We build automation equipment and sell it through dealers to machine shops and packing firms. They want a six-axis collaborative robot arm that tends machines and stacks boxes beside people.

1. Volume: 4,000 arms a year.
2. It carries 10 kg at 1300 mm reach, from the base to the last wrist axis with the arm straight.
3. The two axes nearest the base turn at 120°/s, the others at 180°/s. Every axis turns a full turn each way.
4. The tool returns to a taught point within ±0.1 mm.
5. The arm weighs no more than 40 kg, so that two people can lift it.
6. It bolts to customers' pedestals: four M8 bolts on a 170 mm circle, with two 8 mm pins on the same circle, midway between bolts. The pedestal top is 210 mm across, and the foot must not overhang it. The cable plug may.
7. The tool face follows ISO 9409-1-50-4-M6. Beside it, grippers need 24 V at 0.6 A from an eight-pole M8 connector.
8. Our control box supplies 48 V DC and 615 W, with 25 A for up to 2 s.
9. If power fails, the arm holds its payload in any position. From rest, the tool drops no more than 30 mm.
10. With a payload on, it reports pushes at the tool up to 100 N and 10 N m.
11. Protection is IP54, indoors, up to 40 °C. No cables run outside the arm between base and tool.
12. A dealer's technician can replace any driven axis with hand tools, and cannot refit it turned the wrong way. Dealers stock no more than five kinds of spare for the six axes.

The designer's answer:

## What 10 kg at 1300 mm asks of each axis

I set the upper arm at 612.7 mm, the forearm at 571.55 mm and the last wrist axis 119.85 mm further: 1304 mm in all. The payload alone loads the shoulder with 10 × 9.81 × 1.304 = 128 N m. With the arm's own weight I estimate 254 N m. Pointing the tool outward adds about 5 N m.

| | Base, shoulder | Elbow | Wrists |
|---|---|---|---|
| Holding torque asked, estimate | 254 N m | 116 N m | 19 N m |
| Gear limit, mean / repeated peak | 281 / 433 | 140 / 204 | 64 / 107 |
| Lasting motor torque × 101 × 0.7 | 424 | 141 | 42 |
| Current limit × motor constant × 101 × 0.7 | 339 | 156 | 57 |
| Peak used | 330 | 150 | 56 |
| Speed | 120°/s | 180°/s | 180°/s |

Under lasting load the gear, not the motor, limits the shoulder. The base axis lifts nothing when upright, but its bearing takes the same tilting moment, so it shares the shoulder's joint.

At 2020 rpm and 30 A the large motor needs √3 × (0.16/1.5 × 212 + 30 × 0.06) = 42 V, which leaves 6 V of the supply. By the same sum at 3030 rpm, the elbow's motor needs 39.5 V and the wrists' 43 V.

## Choices that shape the arm

| Choice | Taken | Alternative | Why it loses |
|---|---|---|---|
| Joint sizes | Three | Elbow-size joints in the wrists | Gears and motors add 3.6 kg at 1.18 m or more: 42 N m, so the shoulder sees 296 against 281 |
| Forearm position | Inboard, 39 mm from the base axis | Outboard | Its axis lies at 313 mm, beyond the shoulder cap at 265 mm; the arm sweeps wider beside people |
| Reduction | Strain wave, 101:1 | Planetary | One arcminute of backlash is 0.38 mm at full reach |
| Brake | Pin that stops a slipping star | Disc released by a magnet | The magnet must overcome the 396 N clamping spring; the pin's spring gives 3.3 N |
| Joining modules | Toothed lips, V-clamp | Ring of screws | Eight screws at each of ten couplings make 80; the clamps need 20 |

The inboard forearm has a price: past about 160° of elbow fold, the wrist meets the shoulder. A safety-rated travel limit in the controller therefore stops the elbow at 135°; the joint itself, as modelled, can turn further. There the first wrist axis lies 571.55 × sin 45° = 404 mm from the upper arm's centre line. The tool housing reaches at most 198 mm from that axis, and the shoulder housing 76 mm from the line, which leaves 130 mm; a hand needs 100. A gripper or box reaches further and needs a limit of its own.

## One joint, built three times

From output to cap, each joint holds a flange, gear, motor, brake, drive board and wire plate around a hollow shaft. Crossed rollers in the gear carry the arm's loads. One encoder reads the motor shaft and another the output, so the joint knows its angle within a turn at switch-on.

The large housing is 150 mm across, the medium 118 mm and the small 90 mm. Wrist 2 has a longer side port but the same internals. Dealers therefore stock four kinds of joint.

## Holding without power

A six-armed star sits between two friction rings on the motor shaft. When power fails, a spring lifts a pin into its path. In the large joint the star slips at 2 × 0.35 × 396 N × 18.85 mm = 5.2 N m, or 528 N m at the output before gear losses. With 0.1 mm worn from each ring and friction down to 0.3 it still holds 432 N m, 1.7 times the load. Equally worn, the elbow's holds 197 N m against 116, and the wrists' 45 against 19.

The star catches within one arm pitch: 60°/101 = 0.59° at the joint. Summed over the joints that can lower the tool, this is about 23 mm. The stars then slip as they stop the fall: without gear losses, the shoulder turns a further 254/(528 − 254) = 0.93 times as far; a 360 N spring would make it 1.1 times. Each joint therefore still needs a second pin, half an arm pitch from the first, which would cut the drop to about 23/2 × (1 + 259/(432 − 259)) = 29 mm even with worn rings and the tool pointing outward. That leaves 1 mm, on estimated loads and with no time for the pins to rise; both must be worked out. The drop must be tested, and so must the elbow's gear: with new rings its star slips at 2 × 0.35 × 253 N × 13.85 mm × 101/0.7 = 354 N m, close to the gear's momentary limit of 369. Each board must find room for another solenoid where a standoff or socket now stands.

## Couplings that fit one way

The large lips have 16 teeth with 30° flanks. At 330 N m they carry 330/0.0555 = 5.9 kN, which pushes the lips apart with 5.9/tan 30° = 10.3 kN. Two screws at 7 kN close the clamp with about π × 7/tan 38.5° = 28 kN, taking friction on the flanks as 0.15. At the base, the arm's tilt adds 2 × 259/0.0555 = 9.3 kN on one side. The clamp covers both at peak torque, but not when a new star slips at 5.2 × 101/0.7 = 750 N m: without friction on the teeth that makes 33 kN, so the screws must be drawn tighter. One wider tooth sets the orientation. A pin in it keeps the lips too far apart for the clamp if they are turned wrongly.

## Tubes and castings

Stiffness sizes the tubes. The upper tube is 110 mm across with a 3 mm wall. At 330 N m its bored end, 2.5 mm thick, sees only 330,000 × 55/1.22 million = 15 MPa. The forearm's 86 × 2.5 mm tube would bend 2.5 times as much there.

The cast necks are the critical sections. The port wall turns under load and bends the neck's root. I thicken the large neck inward to a 90 mm bore and its port wall from 8 to 15 mm beyond the motor bulkhead. A rib ties port to gear barrel. I estimate 86 MPa at peak torque, against a fatigue strength of about 90 MPa. That is too close where a crack would drop the arm: neck and port wall must grow thicker until the stress leaves the margin usual for such castings, at some cost in weight. They must also stand the slipping star's 750 N m, which now means 86 × 750/330 = 195 MPa, about the alloy's yield strength.

## Materials and processes at 4,000 arms a year

| Pieces | Material | Process and what it asks |
|---|---|---|
| Six housings, elbow bend | A356 | Gravity die cast on sand cores, aged, machined, powder coated; gradual wall changes |
| Base | 6061-T6 | Forged with its bolt pockets, then turned and milled |
| Base cover | 5052-H32 | Laser cut, flat |
| Two tubes | 6063-T6 | Extruded, ends bored and keyed |
| Four collars, tool housing, tool plate | 6061-T6 | Turned, milled, anodised |
| Clamp halves | 7075-T6 | Forged; two identical halves make a pair |
| Output flanges, locking rings | 7075-T6 | Turned; flanges milled, rings threaded |
| Seal plates, wire guides | 6061-T6 | Turned from bar and drawn tube |
| Motor shafts | 42CrMo4 | Turned, locally hardened, ground |
| Brake stars, spacers | C45, stainless 304 | Stamped; stars hardened |
| Friction rings | Phenolic compound | Pressed |
| Brake pins, guides, return springs | 16MnCr5, phosphor bronze, spring steel | Cold extruded, turned, coiled |
| Caps | PP | Injection moulded, 2.4 mm wall |
| Bands, slide rings, gaskets | NBR, PTFE, foam | Compression moulded, turned, die cut |
| Heat blocks, wire plates | 6063-T6, 5052-H32 | Extruded and sawn, stamped |
| Drive and tool boards | FR4 | Machine placed |

Gears, frameless motors, encoders, bearings, solenoids and connectors are bought. So is the force sensor. Its 800 N and 60 N m range covers payload, contact and the wrist's 56 N m peak.

## Wires and heat

A power pair and an RS-485 pair run from board to board through the hollow shafts, ports and tubes. In each joint they twist inside a guide tube that turns with the output; its bore is 20 mm in the large joints and 11 mm in the wrists. Each plug passes the whole of its lead's way. Power wires are 1.5 mm² as far as the elbow, then 0.75 mm² behind an 8 A fuse.

An aluminium block leads the transistors' heat into the casting. Thermistors in winding and bridge let the controller slow the arm before either overheats.

## Assembly and service

Each joint is built and run in on the bench: stator, gear and shaft, output flange, brake, board, then wire plate. The collars are keyed and bonded into their tubes. Modules then join from the base outward. At each coupling the wires are threaded, the teeth set, the clamp tightened and the rubber band drawn over it. Caps go on last.

Before a joint is replaced, the power is cut, the payload taken off and the arm beyond the joint propped up, or it falls as the clamp opens. To replace a joint, the technician removes caps, unplugs the wires, moves the bands aside and opens the clamps.

## Check against the brief

The model that follows still lacks the second pins and the thicker necks; it can't be released without both, nor before the large clamps are drawn tighter.

| Target | Verdict |
|---|---|
| 4,000 a year | Processes chosen for it; not costed |
| 10 kg at 1300 mm | Not shown yet, at 1304 mm: the shoulder's 259 N m is 8% under its gear's mean limit of 281, but rests on estimated weights; it must be worked out again with the thicker necks |
| 120 and 180°/s | Met by motor speed and voltage; the supply limits axes that lift together |
| Full turn each way | Missed at the elbow, which stops at 135° to spare a hand, and at the shoulder, where the elbow meets the pedestal or the floor. The base turns fully, and so do the wrists where the tool clears the arm. Software limits travel; there are no hard stops. Question to the buyer: is this travel enough for the machines to be tended? |
| ±0.1 mm | To be tested |
| 40 kg | Met: 33.5 kg |
| Pedestal | Met: 190 mm foot, bolts and pins on the 170 mm circle |
| Tool face and connector | Met: four M6 on a 50 mm circle, eight-pole M8; the 24 V supply is to be tested |
| 48 V, 615 W | Lifting at full speed, the shoulder takes 254 × 2.09/0.7 = 760 W plus losses, within the 2 s allowance of 1200 W. The elbow would add 116 × 3.14/0.7 = 520 W, so the controller slows the two together, and repeated lifts; to be tested |
| Hold, 30 mm drop | Holding met on calculation. Drop missed in the worst case: 23 mm before the stars catch, and with worn rings about 34 mm more as they slip; the second pins must go in, then to be tested |
| 100 N, 10 N m reported | Sensor range suffices; accuracy to be tested |
| IP54 | Covers, couplings and turning seams are sealed; to be tested |
| 40 °C | To be tested; heat limits how long rated torque can be held |
| No outside cables | Met |
| Replacement, five spares | Four kinds of joint, keyed couplings: met |
| Work beside people | Not shown: 120°/s is 2.7 m/s at full reach; speeds that keep contact within ISO/TS 15066 must be worked out and tested |

Beyond the missed targets, two weak spots remain. The cast necks have little fatigue margin until they are thickened, and the thicker ones need a load test first. A sudden power cut also lets a pin rise into a turning star; the star then slips, and its rings wear. How many such stops rings, star and pin stand must be worked out and tested before release.

design.py (build123d, millimetres) builds the pieces and their assembly, and ends with product, the parts list, where each made piece names the folder of its shop programs. Its other words: bodies: what moves as one, the first standing still; joins: how the copies of a body hold; joints: a tree, each at 0 in the pose drawn; holds_by: the pair that keeps a setting, or hand, or load; stops: copies that meet at the end of a range; couples: gears, screws, belts and cables; followers: pushed along until they touch; springs: their two ends; cables: drawn only; order: each copy with the way it comes from, and how far; show: about six seconds of the product at work; stands: false if it is held, hung or bolted down; mounted: what a wall, door or bench holds; carries: the load of its use; yearly: how many are made in a year; spec: the ratings, loads, sizes and flows of such a product; drives: what moves each axis; tools: tool points with their payload; unit: two parts of one bought reducer or screw. Part 1 of 3:

FILE: design.py
"""Six-axis collaborative arm: 1300 mm reach, 10 kg payload, six servo joints in three sizes."""

from functools import cache
from math import cos, radians, sin, tan
from types import SimpleNamespace

from build123d import *


# Axes
SHOULDER_HEIGHT = 180.7
SHOULDER_OFFSET = 176  # base axis to upper tube
ELBOW_OFFSET = 137  # upper tube to forearm tube
UPPER_ARM = 612.7
FOREARM = 571.55
WRIST_OFFSET = 174.15  # base axis to wrist 2
WRIST_LENGTH = 119.85  # wrist 1 to wrist 3
TOOL_OFFSET = 116.55  # wrist 2 to the tool face
BASE_TURN, SHOULDER_LEAN, ELBOW_LEAN = 17, 23, 23
WRIST_1_TURN, WRIST_2_TURN = 90 - SHOULDER_LEAN - ELBOW_LEAN, 90
TRAVEL = 360  # each way on all six axes; the controller stops the elbow at 135, as beyond about 160 the wrist meets the shoulder

# All joints
WALL = 4
TAPER = 4  # a cast wall thickens over this many times its step
LEAD_IN = 0.5
BOND = 0.03  # adhesive gap, a side
SLIDE_T, BAND_T = 1, 1.5
BAND_GRIP, BAND_SQUEEZE = 0.5, 0.25  # stretch on the radius, extra width at each edge
CAP_WALL, CAP_GAP, CAP_LIP, CAP_LIP_H, CAP_STEP, NOTCH_D = 2.4, 1, 1.2, 3, 1.5, 7
CAP_PROFILE = ((1, 0), (0.96, 0.95), (0.92, 0.99), (0.3, 1))  # control points: share of radius, share of height
CAP_RIB_R, CAP_RIB_H = 1.5, 0.6  # bead on the small cap
GASKET_W, GASKET_T, GASKET_GAP = 3.3, 3, 2  # closed-cell EPDM foam, squeezed by a third
WASHER_D, WASHER_T, WASHER_GAP = 6, 1.5, 1.1  # seals a cap screw, squeezed by a quarter
FLANK, TOOTH_GAP, ODD_TOOTH = 30, 0.2, 2  # coupling: flank angle, gap between the faces, extra width of one tooth
CLAMP_GAP, CLAMP_SIDE, CLAMP_CLEAR = 1, 0.3, 0.5  # between the halves, beside the clamp, over neck and lips
GEAR_RATIO, GEAR_SCREWS, FLANGE_SCREWS = 101, 12, 12
ROLLERS, WAVE_BALLS, SLOTS, POLES, AIR_GAP = 40, 21, 18, 16, 0.5
BEARING_W, INNER_RING, SEAL_W, PILOT = 7, 1.9, 4, 2
SNAP_T, SNAP_W, SNAP_GROOVE, SNAP_DEPTH = 1.2, 1.8, 1.3, 0.5  # snap ring of the shaft's locating bearing, and its groove
GLAND_DEPTH, GLAND_WIDTH = 0.75, 1.4  # O-ring grooves in the gear, in cords: squeezed by a quarter, three quarters full
BUSH_FLANGE, BUSH_T, BUSH_PLAY = 0.6, 0.8, 0.05  # bush at the wire guide's far end
DOWEL_D, DOWEL_L, KEY_W, KEY_L, KEY_SEAT = 3, 8, 3, 8, 1.8
DOWEL_PLAY, GEAR_DOWEL_L, STATOR_GROOVE = 0.2, 16, 1.5  # dowels that clock couplings, gear and stator
SLOT_RUN, SLOT_PLAY = 1, 0.06  # room of a dowel in its slot: along the radius, and across it
DECK_T, HUB_H, PRELOAD_GAP = 6, 4, 1  # rear wall, its bearing hub, room for the wave washer
STAR_ARMS, STAR_T, SHIM_T, LINING_T, WAVE_H, LOCK_H, CODE_T = 6, 2, 0.8, 1.2, 3, 6, 2  # brake stack
SPANNER_D, SPANNER_DEPTH, LOCK_PITCH, LOCK_PLAY, CODE_GAP = 3, 3, 1, 0.5, 1  # locking ring, its room to back off, air gap of the motor encoder
STAR_TIP, WAVE_TURNS, WAVES, WAVE_PRESS = 3, 3, 3.5, 0.2  # end of a star's arm; turns of its spring, waves a turn, depth in its seats
PIN_D, PIN_L, PIN_BORE, PIN_CROWN, PIN_PLAY, STROKE = 8, 10, 5, 2, 0.05, 3.5  # brake pin
GUIDE_D, GUIDE_BODY_D, GUIDE_H, GUIDE_FLOOR, GUIDE_VENT = 11, 13, 5.5, 1, 2  # its guide
SPRING_D, SPRING_WIRE, SPRING_COILS, SPRING_FREE = 4.6, 0.4, 9, 17  # 2 N with the pin up, 3.3 N with it down
SPRING_FITTED = DECK_T - GUIDE_FLOOR + GUIDE_H - PIN_CROWN
SOLENOID_D, SOLENOID_AT, ARMATURE = 16, 14, 7  # diameter, height over the rear wall, armature length
ROD_D, ROD_OFFSET, BRAKE_PLUG_AT = 2.5, 2.2, 14  # the plunger's rod stands outside the star's circle; socket beside the solenoid
POST, POST_AF, POST_THREAD, BOARD_T, PLATE_T, PLATE_ARM = 25, 5.5, 6, 1.6, 2, 9
GROMMET_D, CLINCH_D = 16, 4.2
BUS_PIN, BUS_PITCH, PEG_D, PEG_AT = 1.8, 5, 3, 5.3  # board holes for XT30 and the lying Micro-Fit
TRANSISTOR, WRIST_TRANSISTOR = (6, 5, 0.75), (3.3, 3.3, 1)
PAD_T, PAD_GAP = 1.5, 1.15  # the gap pad is squeezed between transistors and heat block
BLOCK_GUSSET = 11  # start of the heat block's overhang
READER_SLOT, READER_CORNER, READER_HOLE = (7, 4), 1.2, 7.2  # the output encoder's plug passes through these
READER_ANGLE, READER_H, READER_PITCH = 90, 5, 10.4  # output encoder
SLEEVE_BORE, SLEEVE_D = 1.6, 3.2  # round its cable

# Sockets with their plugs, mated: deep, wide, high
BUS_PLUG, WRIST_PLUG, DATA_PLUG = (5.2, 10.2, 18), (5.3, 9.7, 17.6), (4.3, 5.8, 7.3)  # XT30, Micro-Fit 3.0 and JST GH, two poles each
MOTOR_PLUG, WRIST_MOTOR_PLUG = (8.2, 21, 18), (5.6, 12, 14)  # MR60 and MR30
SIGNAL_PLUG, ENCODER_PLUG, THERMISTOR_PLUG, BRAKE_PLUG = (3, 8, 5.5), (3, 6, 5.5), (3, 5, 5.5), (3, 4, 5.5)  # JST SH
BUS_WIRE, WRIST_WIRE, THIN_WIRE, BEND = 2.4, 1.8, 1, 3.1  # 1.5, 0.75 and 0.1 mm2; bend radius in diameters

# Metric screws: pitch, clearance hole, head diameter, key
SCREW = {d: SimpleNamespace(pitch=p, hole=h, head=k, key=s) for d, p, h, k, s in (
    (2, 0.4, 2.4, 3.8, 1.5), (3, 0.5, 3.4, 5.5, 2.5), (4, 0.7, 4.5, 7, 3), (5, 0.8, 5.5, 8.5, 4), (6, 1, 6.6, 10, 5), (8, 1.25, 8.5, 13, 6))}

# The three sizes of joint. Heights count from the housing's output end toward the cap; the side port points along +X.
SIZES = dict(
    name=("Large", "Medium", "Small"),
    r=(75, 59, 45),  # housing
    out=(81, 62, 53),  # output end to the port's axis
    side=(80, 62, None),  # joint's axis to the port's shoulder; the wrist's length sets the small one
    crotch=(5, 3, 4),  # blend between barrel and port
    band=(14, 12, 9),
    rim=(53, 38, 32),  # port's axis to the middle of the sloping rim
    slope=(18, 22, 20),
    crown=(89, 72, 72),  # port's axis to the top of the cap
    crown_slope=(1, 4, 2),
    cap_screws=(6, 4, 3),
    cap_screw_r=(60, 46, 33.5),
    lip_r=(60, 46, 35),  # coupling
    neck_r=(56, 42.5, 32.5),
    port_r=(51, 38.5, 29),
    lip=(2.5, 2, 1.5),  # half the width of both lips
    mesh=(0.9, 0.7, 0.5),  # a third of a pocket's depth
    teeth=(16, 16, 12),
    lip_pin=((2.5, 14), (2, 12), (1.5, 10)),  # spring pin in the wide tooth
    neck_fillet=(1, 1, 0.75),
    throat_r=(45, 34, 29),  # bore under a casting's neck; it opens to the port's bore at the lip
    port_wall=(8, 6, 4),  # carries the neck
    brow=(7, 5, 0),  # added to that wall beyond the bulkhead, where the barrel doesn't back it
    clamp_screw=((6, 20), (5, 16), (3, 12)),
    clamp_screw_r=(66.5, 51.5, 39),
    rib=((72, 56), (60, 47), (8, 25)),  # between gear barrel and port: width and height
    rib_fillet=(3, 2, 0),  # at its top edges and its root
    gear=(32, 25, 20),  # catalogue size
    gear_r=(71, 55, 41),
    pitch_r=(40.6, 31.8, 25.4),
    race_r=(54, 42, 31.5),
    roller=(6, 5, 3.5),
    gear_screw=((5, 45), (4, 35), (3, 30)),
    gear_screw_r=(66, 51, 37.5),
    flange_screw=((6, 16), (5, 12), (4, 10)),
    flange_screw_r=(42, 31, 23.5),
    gear_at=(6, 4, 3),  # face of the output ring
    ring_at=(12, 10, 9),  # face of the outer ring
    wave_at=(20, 16, 14),
    wave_w=(13, 10, 9.5),
    brim_at=(42, 32, 29),  # flexspline's brim
    brim_t=(3, 2.5, 2),
    brim_r=(56, 44, 32),  # inner edge of its clamped rim
    cord=(1.5, 1.5, 1),  # O-rings on both faces of that rim, inside the screws
    shield_t=(3, 3, 3),  # seal plate
    bulkhead_t=(11, 9, 7),
    reader_inset=(0, 0, 0.3),  # hole for the encoder's plug, inside the gear's bolt circle: it clears the gear bore
    stator_r=(57.5, 42.5, 30),
    rotor_r=(35, 26, 18),
    stack=(26, 19, 14),
    end_turns=(9, 4.5, 5),
    deck=(109, 75, 70),  # top of the rear wall
    bearing=("6807", "6805", "6804"),
    journal_r=(17.5, 12.5, 10),
    nose=(4.2, 3.2, 3),  # shaft beyond its locating bearing
    land_r=(22.5, 16, 14),  # under the shaft seal
    seal_r=(27.5, 21, 17.5),
    bore_r=(12.5, 8.5, 7),  # hollow shaft
    brake_r=(16, 11, 9),  # under the brake stack
    guide_r=(11, 7.5, 6.5),
    pin_r=(40, 31, 25.5),  # brake pin from the axis
    pin_angle=(180, 180, 120),
    star_arm=(9, 8, 7),  # at the root
    spring_t=(0.7, 0.5, 0.25),  # brake's wave spring
    spring_free=(7.4, 5.75, 6.3),  # 0.1 of wear on each friction ring costs 8% of the force at most
    # The stars are set to slip at 5.2, 2.5 and 0.55 N m. Worn, and at a friction of 0.3, they hold 1.7 times what arm and payload ask;
    # new, and with the gear's losses added, they slip under its momentary peak.
    spring_force=(396, 253, 66),  # N
    post_r=(50, 37, 29),
    post_turn=(0, 0, 14),  # from a standoff to its cap screw
    upper_post=(19, 16, 12),
    board_r=(64, 49, 36),
    board_flat=(0, 0, 2.5),  # lets the port's plugs pass the board
    plug_angle=(300, 270, 240),  # motor connector
    motor_plug=(MOTOR_PLUG, MOTOR_PLUG, WRIST_MOTOR_PLUG),  # at a crawl one pin carries the crest of the rated current: 25, 20 and 6 A
    motor_plug_r=(48, 36, 27.7),
    motor_pin=(2.9, 2.9, 1.9),  # its holes in the board
    motor_pitch=(6, 6, 3.5),
    lead_slot=((26, 10), (26, 10), (16, 8)),  # passes that plug through the rear wall
    lead_r=(50, 35, 24),
    thermistor_turn=(14, 23, 38),  # from the socket of the winding's thermistor to the motor connector
    bridge_r=(40.5, 28.5, 23.5),  # row of six transistors under the board
    bridge_pitch=(7, 6.2, 4.6),
    transistor=(TRANSISTOR, TRANSISTOR, WRIST_TRANSISTOR),  # at rated torque the bridges lose 7, 5 and 1.7 W
    pad_w=(7, 7, 3.5),
    block_l=(42, 42, 28),  # heat block; transistors, pad and block pass the heat on at 3, 3 and 9 K/W
    block_step=(19.5, 19.5, 16.5),  # seat of its screws
    block_screw=((3, 25), (3, 25), (2, 20)),
    block_pitch=(34, 34, 20),
    block_hole=(DECK_T, DECK_T, 5),  # depth of their holes in the rear wall
    notch_w=(20, 20, 12),  # way of the leads
    notch_h=(POST, POST, 12),  # up the whole block, or an arch in its foot
    shaft_plug_r=(28, 21, 17.5),  # sockets of the wires from the shaft
    data_angle=(13, 17, 20),  # between those two sockets
    bus_plugs=((BUS_PLUG, BUS_PLUG), (WRIST_PLUG, BUS_PLUG), (WRIST_PLUG, WRIST_PLUG)),  # toward the shaft, toward the port
    lead_d=(2.9, 2.4, 1.4),  # motor leads in thin ETFE
    lead_awg=(12, 14, 20),  # 3.3, 2.1 and 0.6 mm2: 10 A a mm2 at most
    motor_torque=(6, 2, 0.6),  # lasting, N m; the large joint reaches its peak with 4.7, and its board allows no more
    motor_constant=(0.16, 0.1, 0.1),  # N m for each ampere of a phase's crest
    motor_ohms=(0.12, 0.15, 0.9),  # between two leads (elbow: 12 turns of 1.2 mm wire a tooth); peak torque at top speed then takes 43 V at most
    motor_amps=(30, 22, 8),  # crest at the joint's peak torque
    gear_torque=((281, 433, 841), (140, 204, 369), (64, 107, 191)),  # the reducer's limits for mean, repeated peak and momentary torque, N m
    rated=(280, 140, 42),  # at the output, N m; the gear passes 70%
    peak=(330, 150, 56),
    speed=(120, 180, 180),  # degrees a second
)


class Size:
    """One column of SIZES, and the sizes that follow from it."""

    def __init__(self, column):
        vars(self).update({key: values[column] for key, values in SIZES.items()})
        self.side = self.side or round(WRIST_LENGTH - self.out - SLIDE_T - self.band, 2)
        self.half = self.band / 2
        self.seam = SLIDE_T + self.half  # output end to the middle of its coupling
        self.root = self.lip + (self.lip_r - self.neck_r) * tan(radians(FLANK))
        self.clamp_r, self.lip_pin_r = self.r - BAND_T, (self.port_r + self.neck_r) / 2
        self.bearing_r = self.journal_r + 6
        self.wave_r, self.yoke_r = self.journal_r + 1.5, self.land_r - 1
        self.shim_r, self.slot_r = self.brake_r + 5.5, (self.brake_r + self.bore_r) / 2
        self.front_at = self.gear_at + PILOT
        self.nose_at, self.gland_r = self.front_at - self.nose, self.brim_r + 1
        self.guide_seat_r, self.hub_r = self.guide_r - 0.1, self.guide_r + 2.5
        self.tips, self.hub_top = -1.2 * self.mesh, self.seam + self.nose_at - 0.5  # from the middle of the coupling
        self.guide_seat = self.hub_top - self.tips
        self.race_at = (self.ring_at + self.brim_at) / 2 + 2
        self.shield_at = self.brim_at + self.brim_t
        self.bulkhead = self.shield_at + self.shield_t
        self.reader_hole_r = self.gear_screw_r - self.reader_inset
        self.rear_at = self.deck - DECK_T
        self.stack_at = self.rear_at - 2 - self.end_turns - self.stack
        self.brake_at = self.deck + HUB_H + 0.5
        self.star_at = self.brake_at + SHIM_T + LINING_T
        self.lock_at = self.star_at + STAR_T + LINING_T + SHIM_T + WAVE_H
        self.thread_at, self.code_at = self.lock_at - 2 * LOCK_PITCH, self.lock_at + LOCK_H + LOCK_PLAY
        self.code_r, self.shaft_end = self.brake_r - 1, self.code_at + CODE_T
        self.solenoid_r = self.pin_r + ROD_OFFSET
        self.board_at = self.deck + POST
        self.board_top = self.board_at + BOARD_T
        self.plate_at = self.board_top + self.upper_post
        self.plate_top = self.plate_at + PLATE_T
        self.screw_start = 180 / self.cap_screws
        self.post_start = self.screw_start - self.post_turn
        self.block_inner, self.block_h = self.pin_r + 1, POST - self.transistor[2] - PAD_GAP
        self.block_outer, self.arched = max(self.lead_r, self.block_inner) + 5, self.notch_h < self.block_h
        self.block_screw_r, self.notch_r = (self.block_inner + self.block_outer) / 2, self.lead_r - 1 + self.notch_w / 2
        self.rise_r = self.r - WALL - 2.5  # wires past the board's edge
        self.port_plug_r = self.rise_r - (16 if self.bus_plugs[1] is BUS_PLUG else 12)
        self.signal_plug_r = self.gear_screw_r - 9


LARGE, MEDIUM, SMALL = Size(0), Size(1), Size(2)
LONG_SIDE = WRIST_OFFSET - SHOULDER_OFFSET + ELBOW_OFFSET - SMALL.out - SLIDE_T - SMALL.band  # port of wrist 2
BEND_R = ELBOW_OFFSET - MEDIUM.out - SLIDE_T - MEDIUM.band

# Base: four M8 bolts on a 170 circle, a hole and a slot for 8 mm pins
BASE_R, SKIRT_H, BOLT_R, POCKET_AT, POCKET_R, BOLT_SEAT, BOLT_SINK_D = 95, 20, 85, 24, 8.5, 17, 14.5
BASE_H = SHOULDER_HEIGHT - LARGE.out - LARGE.seam
BOLT_L = 30
BASE_ROOM_R, BASE_PIN_D, BASE_PIN_DEPTH, BASE_PIN_PLAY = 68, 8, 9, 1  # the slot gives this play each way
COVER_R, COVER_T, COVER_RECESS, COVER_SCREW_R = 78, 1.5, 4, 74.5
INLET_AT, INLET_SEAT, INLET_THREAD, INLET_D = 45, 81, 20, 26  # connector at the back

# Tubes and their collars: size of the coupling, tube radius, tube wall, height of the flare
UPPER_R, UPPER_WALL, FORE_R, FORE_WALL = 55, 3, 43, 2.5
COLLAR_LAND, SPIGOT, SPIGOT_WALL = 3.5, 25, 3
SEAT_CUT, GLUE_LINE = 0.5, 0.1  # bored out of each tube end, and left for the adhesive, a side
TUBE_KEY_AT, TUBE_KEY_SEAT, TUBE_KEYWAY = 5.5, 2, 1  # key that clocks a collar: from the tube's end, depth in spigot and tube
SHOULDER_COLLAR = (LARGE, UPPER_R, UPPER_WALL, 24)
ELBOW_COLLAR = (MEDIUM, UPPER_R, UPPER_WALL, 13)
FOREARM_COLLAR = (MEDIUM, FORE_R, FORE_WALL, 20)
WRIST_COLLAR = (SMALL, FORE_R, FORE_WALL, 14)
UPPER_SPAN = UPPER_ARM - LARGE.side - LARGE.half - MEDIUM.side - MEDIUM.half
FORE_SPAN = FOREARM - BEND_R - MEDIUM.half - SMALL.side - SMALL.half
UPPER_FROM, FORE_FROM = LARGE.half + SHOULDER_COLLAR[3], MEDIUM.half + FOREARM_COLLAR[3]
UPPER_TUBE = (UPPER_R, UPPER_WALL, UPPER_SPAN - UPPER_FROM - MEDIUM.half - ELBOW_COLLAR[3])
FOREARM_TUBE = (FORE_R, FORE_WALL, FORE_SPAN - FORE_FROM - SMALL.half - WRIST_COLLAR[3])

# Tool flange to ISO 9409-1-50-4-M6; heights count from the tool face
TOOL_H = TOOL_OFFSET - SMALL.out - SMALL.seam
FACE_R, FACE_H, RECESS_R, RECESS_H, TOOL_HOLE_R, TOOL_THREAD, TOOL_PIN_D = 31.5, 6.5, 15.75, 6.2, 25, 9, 6
TOOL_PLATE_R, TOOL_PLATE_H, CORD, CORD_AT, CORD_R = 40, 16, 2, 12, 38.5
SENSOR_R, SENSOR_H, SENSOR_PILOT_R, SENSOR_SCREW_R, SENSOR_SEAT, SENSOR_ANGLE = 35, 12, 15, 21, 6, 22.5
TOOL_WEB, TOOL_POST, TOOL_BOARD_R, TOOL_ROOM_R, SENSOR_DOWEL_D = 7, 6, 27, 38, 4
SENSOR_DOWELS = (SENSOR_SCREW_R, 2, 90)  # in each face of the sensor: radius, count, first angle
SENSOR_SCREWS, SENSOR_FRONT_R = 8, 28.5  # in each face; they carry the wrist's torque by friction
SENSOR_FRONT = (SENSOR_FRONT_R, SENSOR_SCREWS, SENSOR_ANGLE)  # through the sensor into the tool plate
SENSOR_REAR = (SENSOR_SCREW_R, SENSOR_SCREWS, SENSOR_ANGLE)  # through the housing's web into the sensor
OUTLET_AT, OUTLET_SEAT, OUTLET_FLAT, OUTLET_THREAD = 39, 44.2, 16, 8  # M8 tool connector
WEB_AT = TOOL_PLATE_H + SENSOR_H
SENSOR_SLOT_DEPTH = DOWEL_L / 2 + 1
TOOL_BOARD_AT = WEB_AT + TOOL_WEB + TOOL_POST
SENSOR_LEAD_ANGLE, SENSOR_LEAD_R, SENSOR_LEAD_HOLE, SENSOR_PLUG_R = 270, 11.5, 9, 21.5
TOOL_BOARD_FLAT, OUTLET_RISE, OUTLET_PLUG_AT, TOOL_PLUG_AT = 4, 11, 20.5, 7.5


def half_section(corners):
    """Half section of a round piece from corners (r, z), (r, z, chamfer) or (r, z, 0, radius)."""
    with BuildSketch(Plane.XZ) as section:
        Polygon(*[corner[:2] for corner in corners], align=None)
        for r, z, *edge in corners:
            if edge:
                vertex = section.vertices().sort_by_distance((r, z))[0]
                chamfer(vertex, edge[0]) if edge[0] else fillet(vertex, edge[1])
    return section.sketch


def ring_section(inner, outer, height, edge=None, at=0):
    broken = (edge,) if edge else ()
    return half_section([(inner, at, *broken), (outer, at, *broken), (outer, at + height, *broken), (inner, at + height, *broken)])


def holes(d, z, r=0, count=1, start=0):
    """Circles on a bolt circle at height z."""
    with BuildSketch(Plane.XY.offset(z)) as pattern:
        with PolarLocations(r, count, start):
            Circle(d / 2)
    return pattern.sketch


def slot(size, z, r, angle):
    """A slot along a circle at height z."""
    with BuildSketch(Plane.XY.offset(z)) as opening:
        with PolarLocations(r, 1, angle):
            SlotOverall(*size, rotation=90)
    return opening.sketch


def dowel_slots(d, z, r, count, start):
    """Radial slots for dowels beside a pilot: the pilot centres the piece, and the dowels only clock it."""
    with BuildSketch(Plane.XY.offset(z)) as pattern:
        with PolarLocations(r, count, start):
            SlotCenterToCenter(SLOT_RUN, d + SLOT_PLAY)
    return pattern.sketch


def reader_slot(j, z):
    """Its ends are square, so that the corners of the output encoder's plug pass."""
    with BuildSketch(Plane.XY.offset(z)) as opening:
        with PolarLocations(j.gear_screw_r, 1, READER_ANGLE):
            RectangleRounded(*READER_SLOT, READER_CORNER, rotation=90)
    return opening.sketch


def gear_holes(j, z, dowel=DOWEL_D + DOWEL_PLAY):
    """The gear's bolt circle, with a slot for the output encoder's lead and a dowel opposite."""
    screws = holes(SCREW[j.gear_screw[0]].hole, z, j.gear_screw_r, GEAR_SCREWS, 180 / GEAR_SCREWS)
    return screws + reader_slot(j, z) + holes(dowel, z, j.gear_screw_r, 1, -READER_ANGLE)


def sharp_corners(sketch):
    edges = sketch.face().outer_wire().order_edges()
    return [sketch.vertices().sort_by_distance(b @ 0)[0] for a, b in zip([edges[-1], *edges], edges) if (a % 1).get_angle(b % 0) > 1]


def sloping(z, slope):
    return Plane(Pos(0, 0, z) * Rot(0, -slope, 0))


def oval(r, z, slope):
    """Sloping cut through a cylinder about Z."""
    with BuildSketch(sloping(z, slope)) as cut:
        Ellipse(r / cos(radians(slope)), r)
    return cut.sketch


# Couplings: the toothed lip lies above the middle plane, the pocketed lip below it


def toothed_lip(j, at=0):
    tips = at + j.tips
    return [(j.port_r, tips), (j.lip_r, tips), (j.lip_r, at + j.lip), (j.neck_r, at + j.root, 0, j.neck_fillet)]


def pocketed_lip(j, at=0):
    face = at + j.mesh
    return [(j.neck_r, at - j.half, 0, j.neck_fillet), (j.neck_r, at - j.root, 0, j.neck_fillet), (j.lip_r, at - j.lip), (j.lip_r, face), (j.port_r, face, 0.3)]


def throat(j):
    """Behind its pockets, a casting's neck thickens inward."""
    return [(j.port_r, -j.lip - 0.5, 0, 1.5), (j.throat_r, -j.root)] if j.throat_r < j.port_r else []


def lip_pin_hole(j, play=0, at=0):
    """The pin is tight in the wide tooth and loose in the wide pocket. In any other pocket it holds the lips too far apart for the clamp to go on."""
    d, length = j.lip_pin
    with BuildPart() as hole:
        extrude(holes(d + play, at, j.lip_pin_r), length / 2 + 2.5 * play, both=True)
    return hole.part


def tooth_wedges(j, place=Location()):
    """Radial wedges that are the teeth of one lip and the pockets of the other; the wider one sets the orientation."""
    apex, top = -2 * j.mesh, j.mesh + 2 * TOOTH_GAP
    spread = (top - apex) / tan(radians(FLANK))
    with BuildPart() as wedges:
        for k in range(j.teeth):
            with BuildSketch(Plane.YZ.rotated((0, 0, 360 * k / j.teeth)).offset(j.port_r - 2)):
                if k:
                    Polygon((0, apex), (spread, top), (-spread, top), align=None)
                else:
                    flat = ODD_TOOTH / 2
                    Polygon((-flat, apex), (flat, apex), (flat + spread, top), (-flat - spread, top), align=None)
            extrude(amount=j.lip_r - j.port_r + 4)
    return wedges.part.moved(place)


def tooth_gaps(j, at=0):
    with BuildPart() as gaps:
        revolve(ring_section(j.port_r - 1, j.lip_r + 1, 2.5 * j.mesh + TOOTH_GAP, at=at - 1.5 * j.mesh), Axis.Z)
        add(tooth_wedges(j, Pos(0, 0, at)), mode=Mode.SUBTRACT)
    return gaps.part


@cache
def pocketed_neck(j):
    """Neck and lip of a casting, with a foot in its wall."""
    foot = j.neck_r + 2 * j.neck_fillet
    with BuildPart() as neck:
        revolve(half_section([(j.throat_r, -j.half - 1), (foot, -j.half - 1), (foot, -j.half), *pocketed_lip(j), *throat(j)]), Axis.Z)
        add(tooth_wedges(j), mode=Mode.SUBTRACT)
    return neck.part


def port(j, side=None):
    """Middle of the coupling at the side port."""
    return Pos((side or j.side) + j.half, 0, j.out) * Rot(0, 90, 0)


def clamp_section(j):
    inner, floor, face = j.neck_r + CLAMP_CLEAR, j.lip_r + CLAMP_CLEAR, j.half - CLAMP_SIDE
    mouth, bottom = (z - CLAMP_CLEAR * tan(radians(FLANK)) for z in (j.root, j.lip))
    return half_section([(inner, -face, 0.3), (j.clamp_r, -face, LEAD_IN), (j.clamp_r, face, LEAD_IN), (inner, face, 0.3),
                         (inner, mouth), (floor, bottom), (floor, -bottom), (inner, -mouth)])


@cache
def make_clamp_half(j):
    """V-clamp, counterbored at one end and tapped at the other, so that two alike make a pair."""
    d, length = j.clamp_screw
    with BuildPart() as clamp:
        revolve(clamp_section(j), Axis.Z, 180)
        split(bisect_by=Plane.ZX.offset(CLAMP_GAP / 2))
        with BuildSketch(Plane.ZX):
            with Locations((0, j.clamp_screw_r)):
                Circle(SCREW[d].hole / 2)
        extrude(amount=length / 2, mode=Mode.SUBTRACT)
        with BuildSketch(Plane.ZX.offset(length / 2)):
            with Locations((0, j.clamp_screw_r + 5)):
                SlotCenterToCenter(10, SCREW[d].head + 0.5, rotation=90)
        extrude(amount=j.r, mode=Mode.SUBTRACT)
        with BuildSketch(Plane.ZX):
            with Locations((0, -j.clamp_screw_r)):
                Circle(d / 2)
        extrude(amount=length / 2 + 4 * SCREW[d].pitch, mode=Mode.SUBTRACT)
    return clamp.part


@cache
def make_band(j):
    """Stretched over the clamp; its edges press on the faces beside it."""
    inner, edge = j.clamp_r - BAND_GRIP, j.half + BAND_SQUEEZE
    with BuildPart() as band:
        revolve(half_section([(inner, -edge), (j.r, -edge, 0, 0.5), (j.r, edge, 0, 0.5), (inner, edge)]), Axis.Z)
    return band.part


def slide_ring_section(j):
    spigot = j.gear_r + 0.04  # pressed into the gear bore, and kept there by the band
    return half_section([(j.gear_r - 1.2, -SLIDE_T), (j.r - 0.1, -SLIDE_T), (j.r - 0.1, 0), (spigot, 0), (spigot, 3, LEAD_IN), (j.gear_r - 1.2, 3)])


@cache
def make_slide_ring(j):
    with BuildPart() as ring:
        revolve(slide_ring_section(j), Axis.Z)
    return ring.part


# Housings and caps


def blend(j, up):
    """Fillet between barrel and port, above (1) or below (-1) the port: tight in the crotch, wide on the flanks, fading at the sides."""
    sections = []
    for angle in range(-80, 81, 10):
        share, y = cos(radians(angle)), j.r * sin(radians(angle))
        leg = share * (j.crotch + 0.95 * j.r * (1 - share))
        corner = j.r * share - 0.03 * leg - 3 * (angle / 80) ** 10
        a, mid, b, back = ((corner + x, y, j.out + up * (corner + z)) for x, z in ((leg, 0), (0.293 * leg, 0.293 * leg), (0, leg), (-2, -2)))
        sections.append(Wire([Edge.make_three_point_arc(a, mid, b), Edge.make_line(b, back), Edge.make_line(back, a)]))
    return Solid.make_loft(sections)


@cache
def housing_body(j, side, past=0):
    """The outside of a housing as one solid; past carries its three ends further."""
    with BuildPart() as body:
        with BuildSketch(Plane.XY.offset(-past).rotated((0, 0, 180))):
            Circle(j.r)
        extrude(amount=j.out + j.crown + 2 * past)
        with BuildSketch(Plane((0, 0, j.out), (0, 0, 1), (1, 0, 0))):
            Circle(j.r)
        extrude(amount=side + past)
        for up in (1, -1):
            add(blend(j, up))
        split(bisect_by=sloping(j.out + j.rim + past, j.slope), keep=Keep.BOTTOM)
    return body.part


def housing_rib(j, side):
    """The gear barrel with the rib that ties it to the port."""
    with BuildPart() as rib:
        with BuildSketch(Plane.XY.offset(-WALL).rotated((0, 0, 180))):
            Circle(j.r)
        extrude(amount=WALL + j.bulkhead + j.bulkhead_t)
        with BuildSketch(Plane.YZ) as section:
            Rectangle(*j.rib, align=(Align.CENTER, Align.MIN))
            with Locations((0, j.out)):
                Circle(j.throat_r, mode=Mode.SUBTRACT)
            if j.rib_fillet:
                fillet(section.vertices().group_by(Axis.Y)[-1], j.rib_fillet)
        extrude(amount=side + j.band)
        if j.rib_fillet:
            fillet(rib.edges(Select.NEW), j.rib_fillet)
    return rib.part


@cache
def housing_room(j, side, stock=0):
    """The cored room round the motor cup and behind the port; stock is left on the faces that are machined."""
    cup, hub, floor = j.stator_r + WALL - 0.5, j.bearing_r + 2.5, j.bulkhead + j.bulkhead_t
    across, back = Plane((0, 0, j.out), (0, 0, 1), (1, 0, 0)), side - j.port_wall
    with BuildPart() as room:
        with BuildSketch(across):
            Circle(j.r - WALL - 0.5)
        extrude(amount=back)
        if j.brow:
            with BuildSketch(Plane.XZ):
                Polygon((back, floor), (back, j.out + j.r), (back - j.brow, j.out + j.r), (back - j.brow, floor + TAPER * j.brow), align=None)
            extrude(amount=j.r, both=True, mode=Mode.SUBTRACT)
        fillet(room.edges().filter_by(GeomType.LINE, reverse=True).filter_by_position(Axis.X, j.r / 2, side), j.port_wall / 2)
        with BuildSketch(Plane.XY.rotated((0, 0, 180))):
            Circle(j.r - WALL)
        extrude(amount=j.out + j.crown)
        with BuildSketch(across):
            Circle(j.throat_r)
        extrude(amount=side + j.band)
        add(housing_rib(j, side), mode=Mode.SUBTRACT)
        revolve(half_section([(0, 0), (j.r, 0), (j.r, floor + 3), (j.r - WALL + 0.2, floor + 3), (j.r - WALL - 0.2, floor, 0, 2), (cup, floor, 0, 2),
                              (cup, j.deck + stock), (hub + stock, j.deck + stock, *((0, 2) if stock else ())), (hub + stock, j.deck + HUB_H + stock),
                              (0, j.deck + HUB_H + stock)]), Axis.Z, mode=Mode.SUBTRACT)
    return room.part


def housing_bores(j):
    """Gear bore, stator seat and rear bearing seat, all cut in one chucking."""
    stator, shoulder, lip = j.stator_r + BOND, j.stack_at + j.stack, j.rear_at + BEARING_W + PRELOAD_GAP
    return half_section([(0, 0), (j.gear_r + LEAD_IN, 0), (j.gear_r, LEAD_IN), (j.gear_r, j.bulkhead), (stator, j.bulkhead, 1), (stator, shoulder),
                         (j.stator_r - 1, shoulder), (j.stator_r - 1, j.rear_at), (j.bearing_r + 0.01, j.rear_at, LEAD_IN), (j.bearing_r + 0.01, lip),
                         (j.bearing_r - 3, lip), (j.bearing_r - 3, j.deck + HUB_H + 1), (0, j.deck + HUB_H + 1)])


@cache
def make_housing(j, side=None):
    side = side or j.side
    with BuildPart() as housing:
        add(housing_body(j, side))
        add(housing_room(j, side), mode=Mode.SUBTRACT)
        with Locations(port(j, side)):
            add(pocketed_neck(j))
            add(lip_pin_hole(j, DOWEL_PLAY), mode=Mode.SUBTRACT)
        revolve(housing_bores(j), Axis.Z, mode=Mode.SUBTRACT)
        extrude(holes(j.gear_screw[0], j.bulkhead, j.gear_screw_r, GEAR_SCREWS, 180 / GEAR_SCREWS), j.bulkhead_t + 2, mode=Mode.SUBTRACT)
        extrude(holes(READER_HOLE, j.bulkhead, j.reader_hole_r, 1, READER_ANGLE), j.bulkhead_t + 2, mode=Mode.SUBTRACT)
        extrude(holes(DOWEL_D + DOWEL_PLAY, j.bulkhead, j.gear_screw_r, 1, -READER_ANGLE), DOWEL_L / 2 + 0.5, mode=Mode.SUBTRACT)
        with BuildSketch(Plane.YZ.offset(j.stator_r - 1)):
            with Locations((0, j.stack_at + j.stack / 2)):
                Circle(DOWEL_D / 2)
        extrude(amount=WALL + 1, mode=Mode.SUBTRACT)
        extrude(holes(3, j.deck, j.post_r, j.cap_screws, j.post_start), -DECK_T - 2, mode=Mode.SUBTRACT)
        with BuildSketch(Plane.XY.offset(j.deck)):
            with PolarLocations(j.block_screw_r, 1, j.plug_angle):
                with GridLocations(0, j.block_pitch, 1, 2):
                    Circle(j.block_screw[0] / 2)
        extrude(amount=-j.block_hole, mode=Mode.SUBTRACT)
        extrude(holes(GUIDE_D, j.deck, j.pin_r, 1, j.pin_angle), -DECK_T - 1, mode=Mode.SUBTRACT)
        extrude(slot(j.lead_slot, j.deck, j.lead_r, j.plug_angle), -DECK_T, mode=Mode.SUBTRACT)
        mouths = holes(GUIDE_D + 0.6, j.deck, j.pin_r, 1, j.pin_angle) + slot([size + 0.6 for size in j.lead_slot], j.deck, j.lead_r, j.plug_angle)
        extrude(mouths, -1, taper=45, mode=Mode.SUBTRACT)
    return housing.part


def dome_rows(j, inset=0):
    """Radius, height and slope of the cuts through a cap's dome."""
    neck, r = j.out + j.rim + CAP_GAP + CAP_LIP_H + CAP_STEP, j.r - 0.3 - inset
    rise = j.out + j.crown - inset - neck
    shares = Edge.make_bezier(*CAP_PROFILE).positions([k / 12 for k in range(13)])
    return [(r * wide, neck + rise * high, j.slope + (j.crown_slope - j.slope) * high) for wide, high, _ in shares]


@cache
def cap_dome(j, inset=0):
    """Lip and dome of a cap; with an inset, the room inside them."""
    foot, rows = j.out + j.rim + CAP_GAP, dome_rows(j, inset)
    r = rows[0][0]
    skirt = [(r + CAP_LIP / 2, foot - 0.5), (r + CAP_LIP / 2 - 0.2, foot + CAP_LIP_H - 1)] if inset else [(j.r + CAP_LIP, foot), (j.r + CAP_LIP - 0.05, foot + CAP_LIP_H)]
    with BuildPart() as dome:
        loft([*[oval(*row, j.slope) for row in skirt], oval(*rows[0])], ruled=True)
        loft([oval(*row) for row in rows])
    return dome.part


def cap_rib(j):
    """Bead that runs up the low side of a cap, from the lip to the rear screw."""
    path = [(CAP_RIB_R - CAP_RIB_H - r, z - r * tan(radians(slope))) for r, z, slope in dome_rows(j)[:6]]
    with BuildPart() as rib:
        for k, (x, z) in enumerate(path):
            with BuildSketch(Plane.XY.offset(z if k else z - 2 * CAP_STEP)):
                with Locations((x, 0)):
                    Circle(CAP_RIB_R)
        loft()
    return rib.part


def cap_notches(j, width, floor):
    """Drafted notches that run outward from each cap screw."""
    with BuildPart() as notch:
        for up in (0, 20):
            with BuildSketch(Plane.XY.offset(floor + up)):
                with Locations((j.cap_screw_r + 10, 0)):
                    SlotCenterToCenter(20, width + (up if floor > j.plate_top else up + CAP_WALL) / 10)
        loft()
    with BuildPart() as notches:
        with PolarLocations(0, j.cap_screws, j.screw_start):
            add(notch.part)
    return notches.part


@cache
def cap_outside(j):
    with BuildPart() as cap:
        add(cap_dome(j))
        if j is SMALL:  # rib under the rear screw, and a raised panel beside it
            add(cap_rib(j))
            foot = j.out + j.rim - 10
            with BuildSketch(Plane.XZ.rotated((0, 0, 145))):
                Polygon((j.r - 6, foot), (j.r + 0.4, foot), (j.r - 0.9, foot + 19), (j.r - 6, foot + 22), align=None)
            extrude(amount=6, both=True)
        add(cap_notches(j, NOTCH_D, j.plate_top + CAP_WALL), mode=Mode.SUBTRACT)
        extrude(holes(SCREW[3].hole, j.plate_top, j.cap_screw_r, j.cap_screws, j.screw_start), CAP_WALL, mode=Mode.SUBTRACT)
    return cap.part


@cache
def cap_inside(j):
    with BuildPart() as room:
        add(cap_dome(j, CAP_WALL))
        add(cap_notches(j, NOTCH_D + 3, j.plate_top), mode=Mode.SUBTRACT)
        extrude(oval(j.r + 0.1, j.out + j.rim, j.slope), GASKET_GAP / cos(radians(j.slope)), dir=(0, 0, 1))  # seat of the gasket
    return room.part


@cache
def make_cap(j):
    with BuildPart() as cap:
        add(cap_outside(j))
        add(cap_inside(j), mode=Mode.SUBTRACT)
    return cap.part


@cache
def make_gasket(j):
    with BuildPart() as gasket:
        with BuildSketch():
            for r, mode in ((j.r - 0.2, Mode.ADD), (j.r - 0.2 - GASKET_W, Mode.SUBTRACT)):
                Ellipse(r / cos(radians(j.slope)), r, mode=mode)
        extrude(amount=GASKET_T)
    return gasket.part


# Strain wave gear, bought with rings to the robot maker's sizes: the flexspline (200 teeth) stands, the toothed ring (202) is the output.
# Teeth and inner raceway are left out, and the oval wave generator is drawn round


def raceway(j, at):
    reach = j.roller * cos(radians(45)) + 0.05
    z = j.race_at - at
    return half_section([(j.race_r - reach, z), (j.race_r, z - reach), (j.race_r + reach, z), (j.race_r, z + reach)])


def gland(j, face):
    """Groove for an O-ring in a face that looks toward the cap."""
    return ring_section(j.gland_r, j.gland_r + GLAND_WIDTH * j.cord, GLAND_DEPTH * j.cord, at=face - GLAND_DEPTH * j.cord)


@cache
def make_outer_ring(j):
    height = j.brim_at - j.ring_at
    with BuildPart() as ring:
        revolve(half_section([(j.race_r + 2.5, 0), (j.gear_r - 0.02, 0, LEAD_IN), (j.gear_r - 0.02, height, LEAD_IN), (j.race_r + 0.5, height),
                              (j.race_r + 0.5, SEAL_W), (j.race_r + 2.5, SEAL_W)]), Axis.Z)
        revolve(raceway(j, j.ring_at), Axis.Z, mode=Mode.SUBTRACT)
        revolve(gland(j, height), Axis.Z, mode=Mode.SUBTRACT)
        extrude(gear_holes(j, 0, DOWEL_D), height, mode=Mode.SUBTRACT)
        with BuildSketch(Plane.XY.rotated((0, 0, READER_ANGLE))):
            with Locations((j.gear_screw_r, READER_PITCH / 2), (j.gear_screw_r, -READER_PITCH / 2)):
                Circle(1)
        extrude(amount=5, mode=Mode.SUBTRACT)
    return ring.part


@cache
def make_output_ring(j):
    """Its H7 bore takes the shaft's locating bearing from the front, against a shoulder, and then the flange's pilot."""
    wall, height, seat, bore = j.wave_at - 2 - j.gear_at, j.brim_at - 1 - j.gear_at, PILOT + BEARING_W, j.bearing_r + 0.01
    with BuildPart() as ring:
        revolve(half_section([(bore, 0, LEAD_IN), (j.race_r - 0.5, 0, LEAD_IN), (j.race_r - 0.5, height), (j.pitch_r + 1, height),
                              (j.pitch_r + 1, wall + 2 + j.wave_w), (j.pitch_r, wall + 2 + j.wave_w, LEAD_IN), (j.pitch_r, wall), (j.bearing_r + 3, wall),
                              (j.bearing_r + 2, wall + 1), (j.bearing_r - 2, wall + 1, 0.3), (j.bearing_r - 2, seat), (bore, seat)]), Axis.Z)
        extrude(holes(j.flange_screw[0], 0, j.flange_screw_r, FLANGE_SCREWS), wall - 1, mode=Mode.SUBTRACT)
        extrude(holes(DOWEL_D, 0, j.flange_screw_r, 1, 180 / FLANGE_SCREWS), DOWEL_L / 2 + 1, mode=Mode.SUBTRACT)
    return ring.part


@cache
def make_crossed_rollers(j):
    with BuildPart() as rollers:
        revolve(ring_section(j.race_r - 0.3, j.race_r + 0.3, 0.6, at=-0.3), Axis.Z)
        for lean, start in ((45, 0), (-45, 360 / ROLLERS)):
            with PolarLocations(j.race_r, ROLLERS // 2, start):
                Cylinder(j.roller / 2, j.roller - 0.2, rotation=(0, lean, 0))
    return rollers.part


@cache
def make_flexspline(j):
    brim, inner = j.brim_at - j.wave_at, j.pitch_r - 1.1
    with BuildPart() as spline:
        revolve(half_section([(inner, 0), (j.pitch_r - 0.1, 0), (j.pitch_r - 0.1, j.wave_w), (inner + 0.5, j.wave_w + 1), (inner + 0.5, brim), (j.gear_r - 0.1, brim),
                              (j.gear_r - 0.1, brim + j.brim_t), (j.brim_r, brim + j.brim_t), (j.brim_r - 1, brim + 0.5), (inner, brim + 0.5)]), Axis.Z)
        revolve(gland(j, brim + j.brim_t), Axis.Z, mode=Mode.SUBTRACT)
        extrude(gear_holes(j, brim), j.brim_t, mode=Mode.SUBTRACT)
    return spline.part


@cache
def make_wave_generator(j):
    outer, ball = j.pitch_r - 1.2, j.wave_w / 2
    track = outer - 1.2 - ball / 2
    with BuildPart() as generator:
        revolve(ring_section(j.wave_r, track - 0.4 * ball, j.wave_w, 0.6), Axis.Z)
        revolve(ring_section(track + 0.4 * ball, outer, j.wave_w, 0.3), Axis.Z)
        with Locations((0, 0, j.wave_w / 2)):
            with PolarLocations(track, WAVE_BALLS, 180 / WAVE_BALLS):
                Sphere(ball / 2, rotation=(0, 90, 0))
        with Locations((j.wave_r, 0, 0)):
            Box(2 * (KEY_W - KEY_SEAT + 0.2), KEY_W, 3 * j.wave_w, mode=Mode.SUBTRACT)
    return generator.part


# Output side


def flange_section(j):
    """The pilot shuts in the locating bearing's outer ring; the hub is the wire guide's seat."""
    face, floor = j.seam + j.gear_at, j.half
    pilot, recess = j.bearing_r - 0.01, j.bearing_r - 2
    return half_section([*toothed_lip(j), (j.neck_r, face, LEAD_IN), (pilot, face), (pilot, face + PILOT, LEAD_IN), (recess, face + PILOT), (recess, j.hub_top),
                         (j.guide_seat_r, j.hub_top, 0.3), (j.guide_seat_r, j.tips, 0.3), (j.hub_r, j.tips), (j.hub_r, floor, 0, 1), (j.port_r, floor, 0, 1)])

@cache
def make_output_flange(j):
    with BuildPart() as flange:
        revolve(flange_section(j), Axis.Z)
        add(tooth_gaps(j), mode=Mode.SUBTRACT)
        add(lip_pin_hole(j), mode=Mode.SUBTRACT)
        extrude(holes(SCREW[j.flange_screw[0]].hole, j.half, j.flange_screw_r, FLANGE_SCREWS), SLIDE_T + j.gear_at, mode=Mode.SUBTRACT)
        extrude(dowel_slots(DOWEL_D, j.half, j.flange_screw_r, 1, 180 / FLANGE_SCREWS), SLIDE_T + j.gear_at, mode=Mode.SUBTRACT)
    return flange.part


def guide_section(j):
    """One end is turned 0.04 over its seat and pressed in flush with the hub; the other runs in a bush, at the output's speed."""
    bore, seat, turned, length = j.guide_r - 1, j.guide_seat_r + 0.02, j.guide_seat + 1, j.seam - j.tips + j.board_at + 5
    return half_section([(bore, 0, 0.3), (seat, 0, 0.3), (seat, turned), (j.guide_r, turned + 1), (j.guide_r, length, 0.3), (bore, length, 0.3)])


@cache
def make_wire_guide(j):
    with BuildPart() as guide:
        revolve(guide_section(j), Axis.Z)
    return guide.part


@cache
def make_wire_bush(j):
    """Caps the flange's hub, where the wires twist. Its bore is the wire guide's, so that the plugs pass."""
    bore, seat = j.guide_r - 1, j.hub_r + BOND
    with BuildPart() as bush:
        revolve(half_section([(bore, -1.5, 0, 1), (seat + 1, -1.5, 0, 1), (seat + 1, 3), (seat, 3, 0.3), (seat, 0), (bore, 0)]), Axis.Z)
    return bush.part


@cache
def make_guide_bush(j):
    """Slit, and clipped into the board's middle hole. The board centres itself on the wire guide before it is screwed down."""
    bore, seat, top = j.guide_r + BUSH_PLAY, j.guide_r + 1, BOARD_T + BUSH_T
    flange = seat + BUSH_FLANGE
    with BuildPart() as bush:
        revolve(half_section([(bore, -BUSH_T, LEAD_IN), (flange, -BUSH_T, LEAD_IN), (flange, 0), (seat, 0), (seat, BOARD_T), (flange, BOARD_T), (flange, top), (bore, top)]), Axis.Z, 335)
    return bush.part


@cache
def make_output_reader(j):
    inner, outer = j.race_r + 2.5 - j.gear_screw_r, j.gear_r - 0.8 - j.gear_screw_r
    with BuildPart() as reader:
        with BuildSketch():
            with Locations(((inner + outer) / 2, 0)):
                RectangleRounded(outer - inner, READER_PITCH + 3.4, 0.8)
            with GridLocations(0, READER_PITCH, 1, 2):
                Circle(SCREW[2].hole / 2, mode=Mode.SUBTRACT)
        extrude(amount=READER_H)
    return reader.part


@cache
def make_cable_sleeve(j):
    """Guards the read head's lead on its way through gear, seal plate and housing."""
    with BuildPart() as sleeve:
        revolve(ring_section(SLEEVE_BORE / 2, SLEEVE_D / 2, j.bulkhead + j.bulkhead_t + 3 - j.ring_at), Axis.Z)
    return sleeve.part


# Motor


def shaft_section(j, stock=0):
    """Stock is left on the journals, the wave generator's seat and the seal's land for grinding."""
    journal, wave, land = j.journal_r + 0.005 + stock, j.wave_r + 0.02 + stock, j.land_r + stock
    yoke, brake, spigot, end = j.yoke_r - BOND, j.brake_r, j.code_r - BOND, j.shaft_end
    groove, root = j.front_at - SNAP_T, j.journal_r - SNAP_DEPTH
    return half_section([(j.bore_r, j.nose_at, 0.3), (journal, j.nose_at, 0.3 + stock), (journal, groove), (root, groove), (root, groove + SNAP_GROOVE),
                         (journal, groove + SNAP_GROOVE), (journal, j.front_at + BEARING_W), (wave, j.front_at + BEARING_W, 0.3 + stock),
                         (wave, j.wave_at + j.wave_w, 0, 0.6 - stock), (land, j.wave_at + j.wave_w, 0.3 + stock), (land, j.stack_at, LEAD_IN + stock), (yoke, j.stack_at),
                         (yoke, j.stack_at + j.stack + 1, LEAD_IN), (j.wave_r, j.stack_at + j.stack + 1, 0, min(0.6, (yoke - j.wave_r) / 2.4)), (j.wave_r, j.rear_at), (journal, j.rear_at),
                         (journal, j.brake_at, 0.3 + stock), (brake, j.brake_at), (brake, j.code_at, 0.6 * LOCK_PITCH), (spigot, j.code_at),
                         (spigot, end, 0.3), (j.bore_r, end, 0.3)])


@cache
def make_motor_shaft(j):
    with BuildPart() as shaft:
        revolve(shaft_section(j), Axis.Z)
        with BuildSketch(Plane.YZ.offset(j.wave_r - KEY_SEAT)):
            with Locations((0, j.wave_at + j.wave_w / 2)):
                SlotOverall(KEY_L, KEY_W, rotation=90)
        extrude(amount=KEY_W, mode=Mode.SUBTRACT)
        with BuildSketch(Plane.YZ.offset(j.slot_r)):  # drives the brake's spacers
            with Locations((0, (j.brake_at + j.shaft_end) / 2)):
                SlotCenterToCenter(j.shaft_end - j.brake_at, KEY_W, rotation=90)
        extrude(amount=2 * KEY_W, mode=Mode.SUBTRACT)
    return shaft.part


def seal_plate_section(j):
    nose = j.shield_t - SEAL_W - 1.5
    return half_section([(j.land_r + 1, nose), (j.seal_r + 3, nose, LEAD_IN), (j.seal_r + 3, 0), (j.gear_r - 0.03, 0, 0.3), (j.gear_r - 0.03, j.shield_t, LEAD_IN),
                         (j.seal_r, j.shield_t, LEAD_IN), (j.seal_r, j.shield_t - SEAL_W), (j.land_r + 1, j.shield_t - SEAL_W)])


@cache
def make_seal_plate(j):
    with BuildPart() as plate:
        revolve(seal_plate_section(j), Axis.Z)
        extrude(gear_holes(j, 0), j.shield_t, mode=Mode.SUBTRACT)
    return plate.part


def stator_slots(j, liner=0):
    inner, outer = j.rotor_r + AIR_GAP + 1.2 + liner, j.stator_r - 3 - liner
    spread = tan(radians(90 / SLOTS))
    with BuildSketch() as slots:
        with PolarLocations(0, SLOTS, 180 / SLOTS):
            Polygon((inner, liner - inner * spread), (outer, liner - 1.3 * outer * spread), (outer, 1.3 * outer * spread - liner), (inner, inner * spread - liner), align=None)
    return slots.sketch


@cache
def make_stator(j):
    with BuildPart() as stator:
        revolve(ring_section(j.rotor_r + AIR_GAP, j.stator_r, j.stack, 0.3), Axis.Z)
        extrude(stator_slots(j), j.stack, mode=Mode.SUBTRACT)
        with PolarLocations(j.rotor_r + 1, SLOTS, 180 / SLOTS):
            Box(3, 1, 3 * j.stack, mode=Mode.SUBTRACT)
        with Locations((j.stator_r, 0, 0)):  # slides over a dowel, which brings the leads under their slot
            Box(2 * STATOR_GROOVE, DOWEL_D + DOWEL_PLAY / 2, 3 * j.stack, mode=Mode.SUBTRACT)
    return stator.part


@cache
def make_winding(j):
    with BuildPart() as winding:
        extrude(stator_slots(j, 0.2), j.stack)
        for at in (-j.end_turns, j.stack):
            revolve(ring_section(j.rotor_r + AIR_GAP + 0.3, j.stator_r - 1.5, j.end_turns, 1, at), Axis.Z)
    return winding.part


@cache
def make_rotor(j):
    with BuildPart() as rotor:
        revolve(ring_section(j.yoke_r, j.rotor_r, j.stack, 0.3), Axis.Z)
        with PolarLocations(j.rotor_r, POLES):
            Box(4, 1, 3 * j.stack, mode=Mode.SUBTRACT)
    return rotor.part


# Brake


@cache
def make_brake_star(j):
    """The arms taper, so that they spring evenly when they strike the pin, and meet it with a flat flank."""
    tip, root = j.pin_r - 0.3, j.star_arm / 2
    with BuildPart() as star:
        with BuildSketch() as outline:
            with PolarLocations(0, STAR_ARMS, 180 / STAR_ARMS):
                Polygon((0, 0), (j.shim_r - 1, -root), (tip, -STAR_TIP / 2), (tip, STAR_TIP / 2), (j.shim_r - 1, root), align=None)
            Circle(j.shim_r)
            fillet([v for v in outline.vertices() if Vector(v).length > tip], 0.6)
            fillet([v for v in outline.vertices() if abs(Vector(v).length - j.shim_r) < 0.01 and abs(v.Y) > 1], 3)
            Circle(j.brake_r + 0.1, mode=Mode.SUBTRACT)
        extrude(amount=STAR_T)
    return star.part


@cache
def make_friction_ring(j):
    with BuildPart() as ring:
        revolve(ring_section(j.brake_r + 0.2, j.shim_r, LINING_T), Axis.Z)
    return ring.part


@cache
def make_brake_spacer(j):
    """Its tab runs in the shaft's slot."""
    with BuildPart() as spacer:
        with BuildSketch() as outline:
            Circle(j.shim_r)
            Circle(j.brake_r + 0.15, mode=Mode.SUBTRACT)
            with Locations((j.slot_r + 0.15, 0)):
                Rectangle(KEY_W, KEY_W - 0.2, align=(Align.MIN, Align.CENTER))
            fillet([v for v in outline.vertices() if abs(v.Y) > 1], 0.2)
        extrude(amount=SHIM_T)
    return spacer.part


def locking_ring_section(j, thread=0):
    """The bore is smaller by the depth of the thread before that is cut."""
    bore = j.brake_r - thread
    return half_section([(bore, 0, 0.3 + thread), (j.shim_r, 0, 0.3), (j.shim_r, LOCK_H, 0.3), (bore, LOCK_H, 0.3 + thread)])


@cache
def make_locking_ring(j):
    """Ring nut: a pin spanner turns it until the star slips at its set torque, and a set screw keeps it there. It can go half a turn back and three quarters on."""
    with BuildPart() as ring:
        revolve(locking_ring_section(j), Axis.Z)
        with BuildSketch(Plane.YZ):
            with Locations((0, LOCK_H / 2)):
                Circle(1.5)
        extrude(amount=-j.shim_r, mode=Mode.SUBTRACT)
        with Locations((0, 0, LOCK_H / 2)):
            with PolarLocations(j.shim_r, 2, 90):
                Cylinder(SPANNER_D / 2, 2 * SPANNER_DEPTH, rotation=(0, 90, 0), mode=Mode.SUBTRACT)
    return ring.part


def pin_corners(stock=0):
    """A cup over the return spring. The crown's edge is ground sharp, so that the star can't ramp the pin down."""
    r, bore, seat = (PIN_D - PIN_PLAY) / 2 + stock, PIN_BORE / 2, PIN_L - PIN_CROWN
    return [(0, seat), (bore, seat), (bore, 0.3), (bore + 0.3, 0), (r - 0.3 - stock, 0), (r, 0.3 + stock), (r, PIN_L + stock), (0, PIN_L + stock)]


@cache
def make_brake_pin():
    with BuildPart() as pin:
        revolve(half_section(pin_corners()), Axis.Z)
    return pin.part


def pin_guide_section():
    seat, floor = GUIDE_D / 2 + 0.02, GUIDE_FLOOR - DECK_T  # pressed into the rear wall as far as its shoulder
    return half_section([(GUIDE_VENT / 2, -DECK_T), (seat, -DECK_T, LEAD_IN), (seat, 0), (GUIDE_BODY_D / 2, 0), (GUIDE_BODY_D / 2, GUIDE_H, 0.3),
                         (PIN_D / 2, GUIDE_H, 0.3), (PIN_D / 2, floor), (GUIDE_VENT / 2, floor)])


@cache
def make_pin_guide():
    """The pin's only guide. It backs the pin right up to the star, and its vented floor seats the spring."""
    with BuildPart() as guide:
        revolve(pin_guide_section(), Axis.Z)
    return guide.part


@cache
def make_return_spring():
    with BuildPart() as spring:
        revolve(ring_section(SPRING_D / 2 - SPRING_WIRE, SPRING_D / 2, SPRING_FITTED), Axis.Z)
    return spring.part


@cache
def make_solenoid(j):
    height, room, bore = j.plate_at - j.deck - SOLENOID_AT, 2 + ARMATURE + STROKE, ROD_D / 2 + 0.05
    with BuildPart() as solenoid:
        revolve(half_section([(bore, 0), (SOLENOID_D / 2, 0, LEAD_IN), (SOLENOID_D / 2, height, LEAD_IN), (0, height), (0, room), (4.05, room), (4.05, 2), (bore, 2)]), Axis.Z)
        extrude(holes(3, height), -5.5, mode=Mode.SUBTRACT)
    return solenoid.part


@cache
def make_plunger():
    """Its rod only rests on the pin's crown, so the two need not be in line."""
    tip = GUIDE_H - SOLENOID_AT
    with BuildPart() as plunger:
        revolve(half_section([(0, tip), (ROD_D / 2, tip, 0.3), (ROD_D / 2, 2), (4, 2), (4, 2 + ARMATURE), (0, 2 + ARMATURE)]), Axis.Z)
    return plunger.part


# Electronics


@cache
def make_drive_board(j):
    with BuildPart() as board:
        with BuildSketch():
            Circle(j.board_r)
            Circle(j.guide_r + 1, mode=Mode.SUBTRACT)
            with PolarLocations(j.post_r, j.cap_screws, j.post_start):
                Circle(1.6, mode=Mode.SUBTRACT)
            with PolarLocations(j.solenoid_r, 1, j.pin_angle):
                Circle(SOLENOID_D / 2 + 0.5, mode=Mode.SUBTRACT)
                if j.solenoid_r + SOLENOID_D / 2 > j.board_r - 3:
                    Rectangle(SOLENOID_D, SOLENOID_D + 1, align=(Align.MIN, Align.CENTER), mode=Mode.SUBTRACT)
            if j.board_flat:
                split(bisect_by=Plane.YZ.offset(j.board_r - j.board_flat), keep=Keep.BOTTOM)
            with PolarLocations(j.motor_plug_r, 1, j.plug_angle):
                with GridLocations(0, j.motor_pitch, 1, 3):
                    Circle(j.motor_pin / 2, mode=Mode.SUBTRACT)
            for socket in bus_sockets(j, 0, BUS_PLUG):
                with Locations(socket * Pos(0, 0, -j.board_top)):
                    with GridLocations(0, BUS_PITCH, 1, 2):
                        Circle(BUS_PIN / 2, mode=Mode.SUBTRACT)
        extrude(amount=BOARD_T)
    return board.part


def heat_block_section(j):
    inner, outer = j.bridge_r - j.pad_w / 2 - 0.5, j.bridge_r + j.pad_w / 2 + 0.5
    return [(j.block_inner, 0), (j.block_outer, 0), (j.block_outer, j.block_step), (outer, j.block_step), (outer, j.block_h), (inner, j.block_h),
            (inner, j.block_step), (j.block_inner, BLOCK_GUSSET)]


@cache
def make_heat_block(j):
    """Leads the bridge's heat over the star into the rear wall, on whose bare face it stands in thermal paste. The motor's leads rise in its notch."""
    with BuildPart() as block:
        extrude(half_section(heat_block_section(j)), j.block_l / 2, both=True)
        with BuildSketch():
            with Locations((j.notch_r + j.notch_w / 2, 0)):
                SlotCenterToCenter(j.notch_w, j.notch_w)
        extrude(amount=j.notch_h, mode=Mode.SUBTRACT)
        with BuildSketch():
            with Locations((j.block_screw_r, 0)):
                with GridLocations(0, j.block_pitch, 1, 2):
                    Circle(SCREW[j.block_screw[0]].hole / 2)
        extrude(amount=j.block_h, mode=Mode.SUBTRACT)
    return block.part


@cache
def make_gap_pad(j):
    with BuildPart() as pad:
        with BuildSketch():
            RectangleRounded(j.pad_w, j.block_l, 0.5)
        extrude(amount=PAD_T)
    return pad.part


@cache
def make_transistor(size):
    with BuildPart() as transistor:
        Box(*size, align=(Align.CENTER, Align.CENTER, Align.MAX))
    return transistor.part
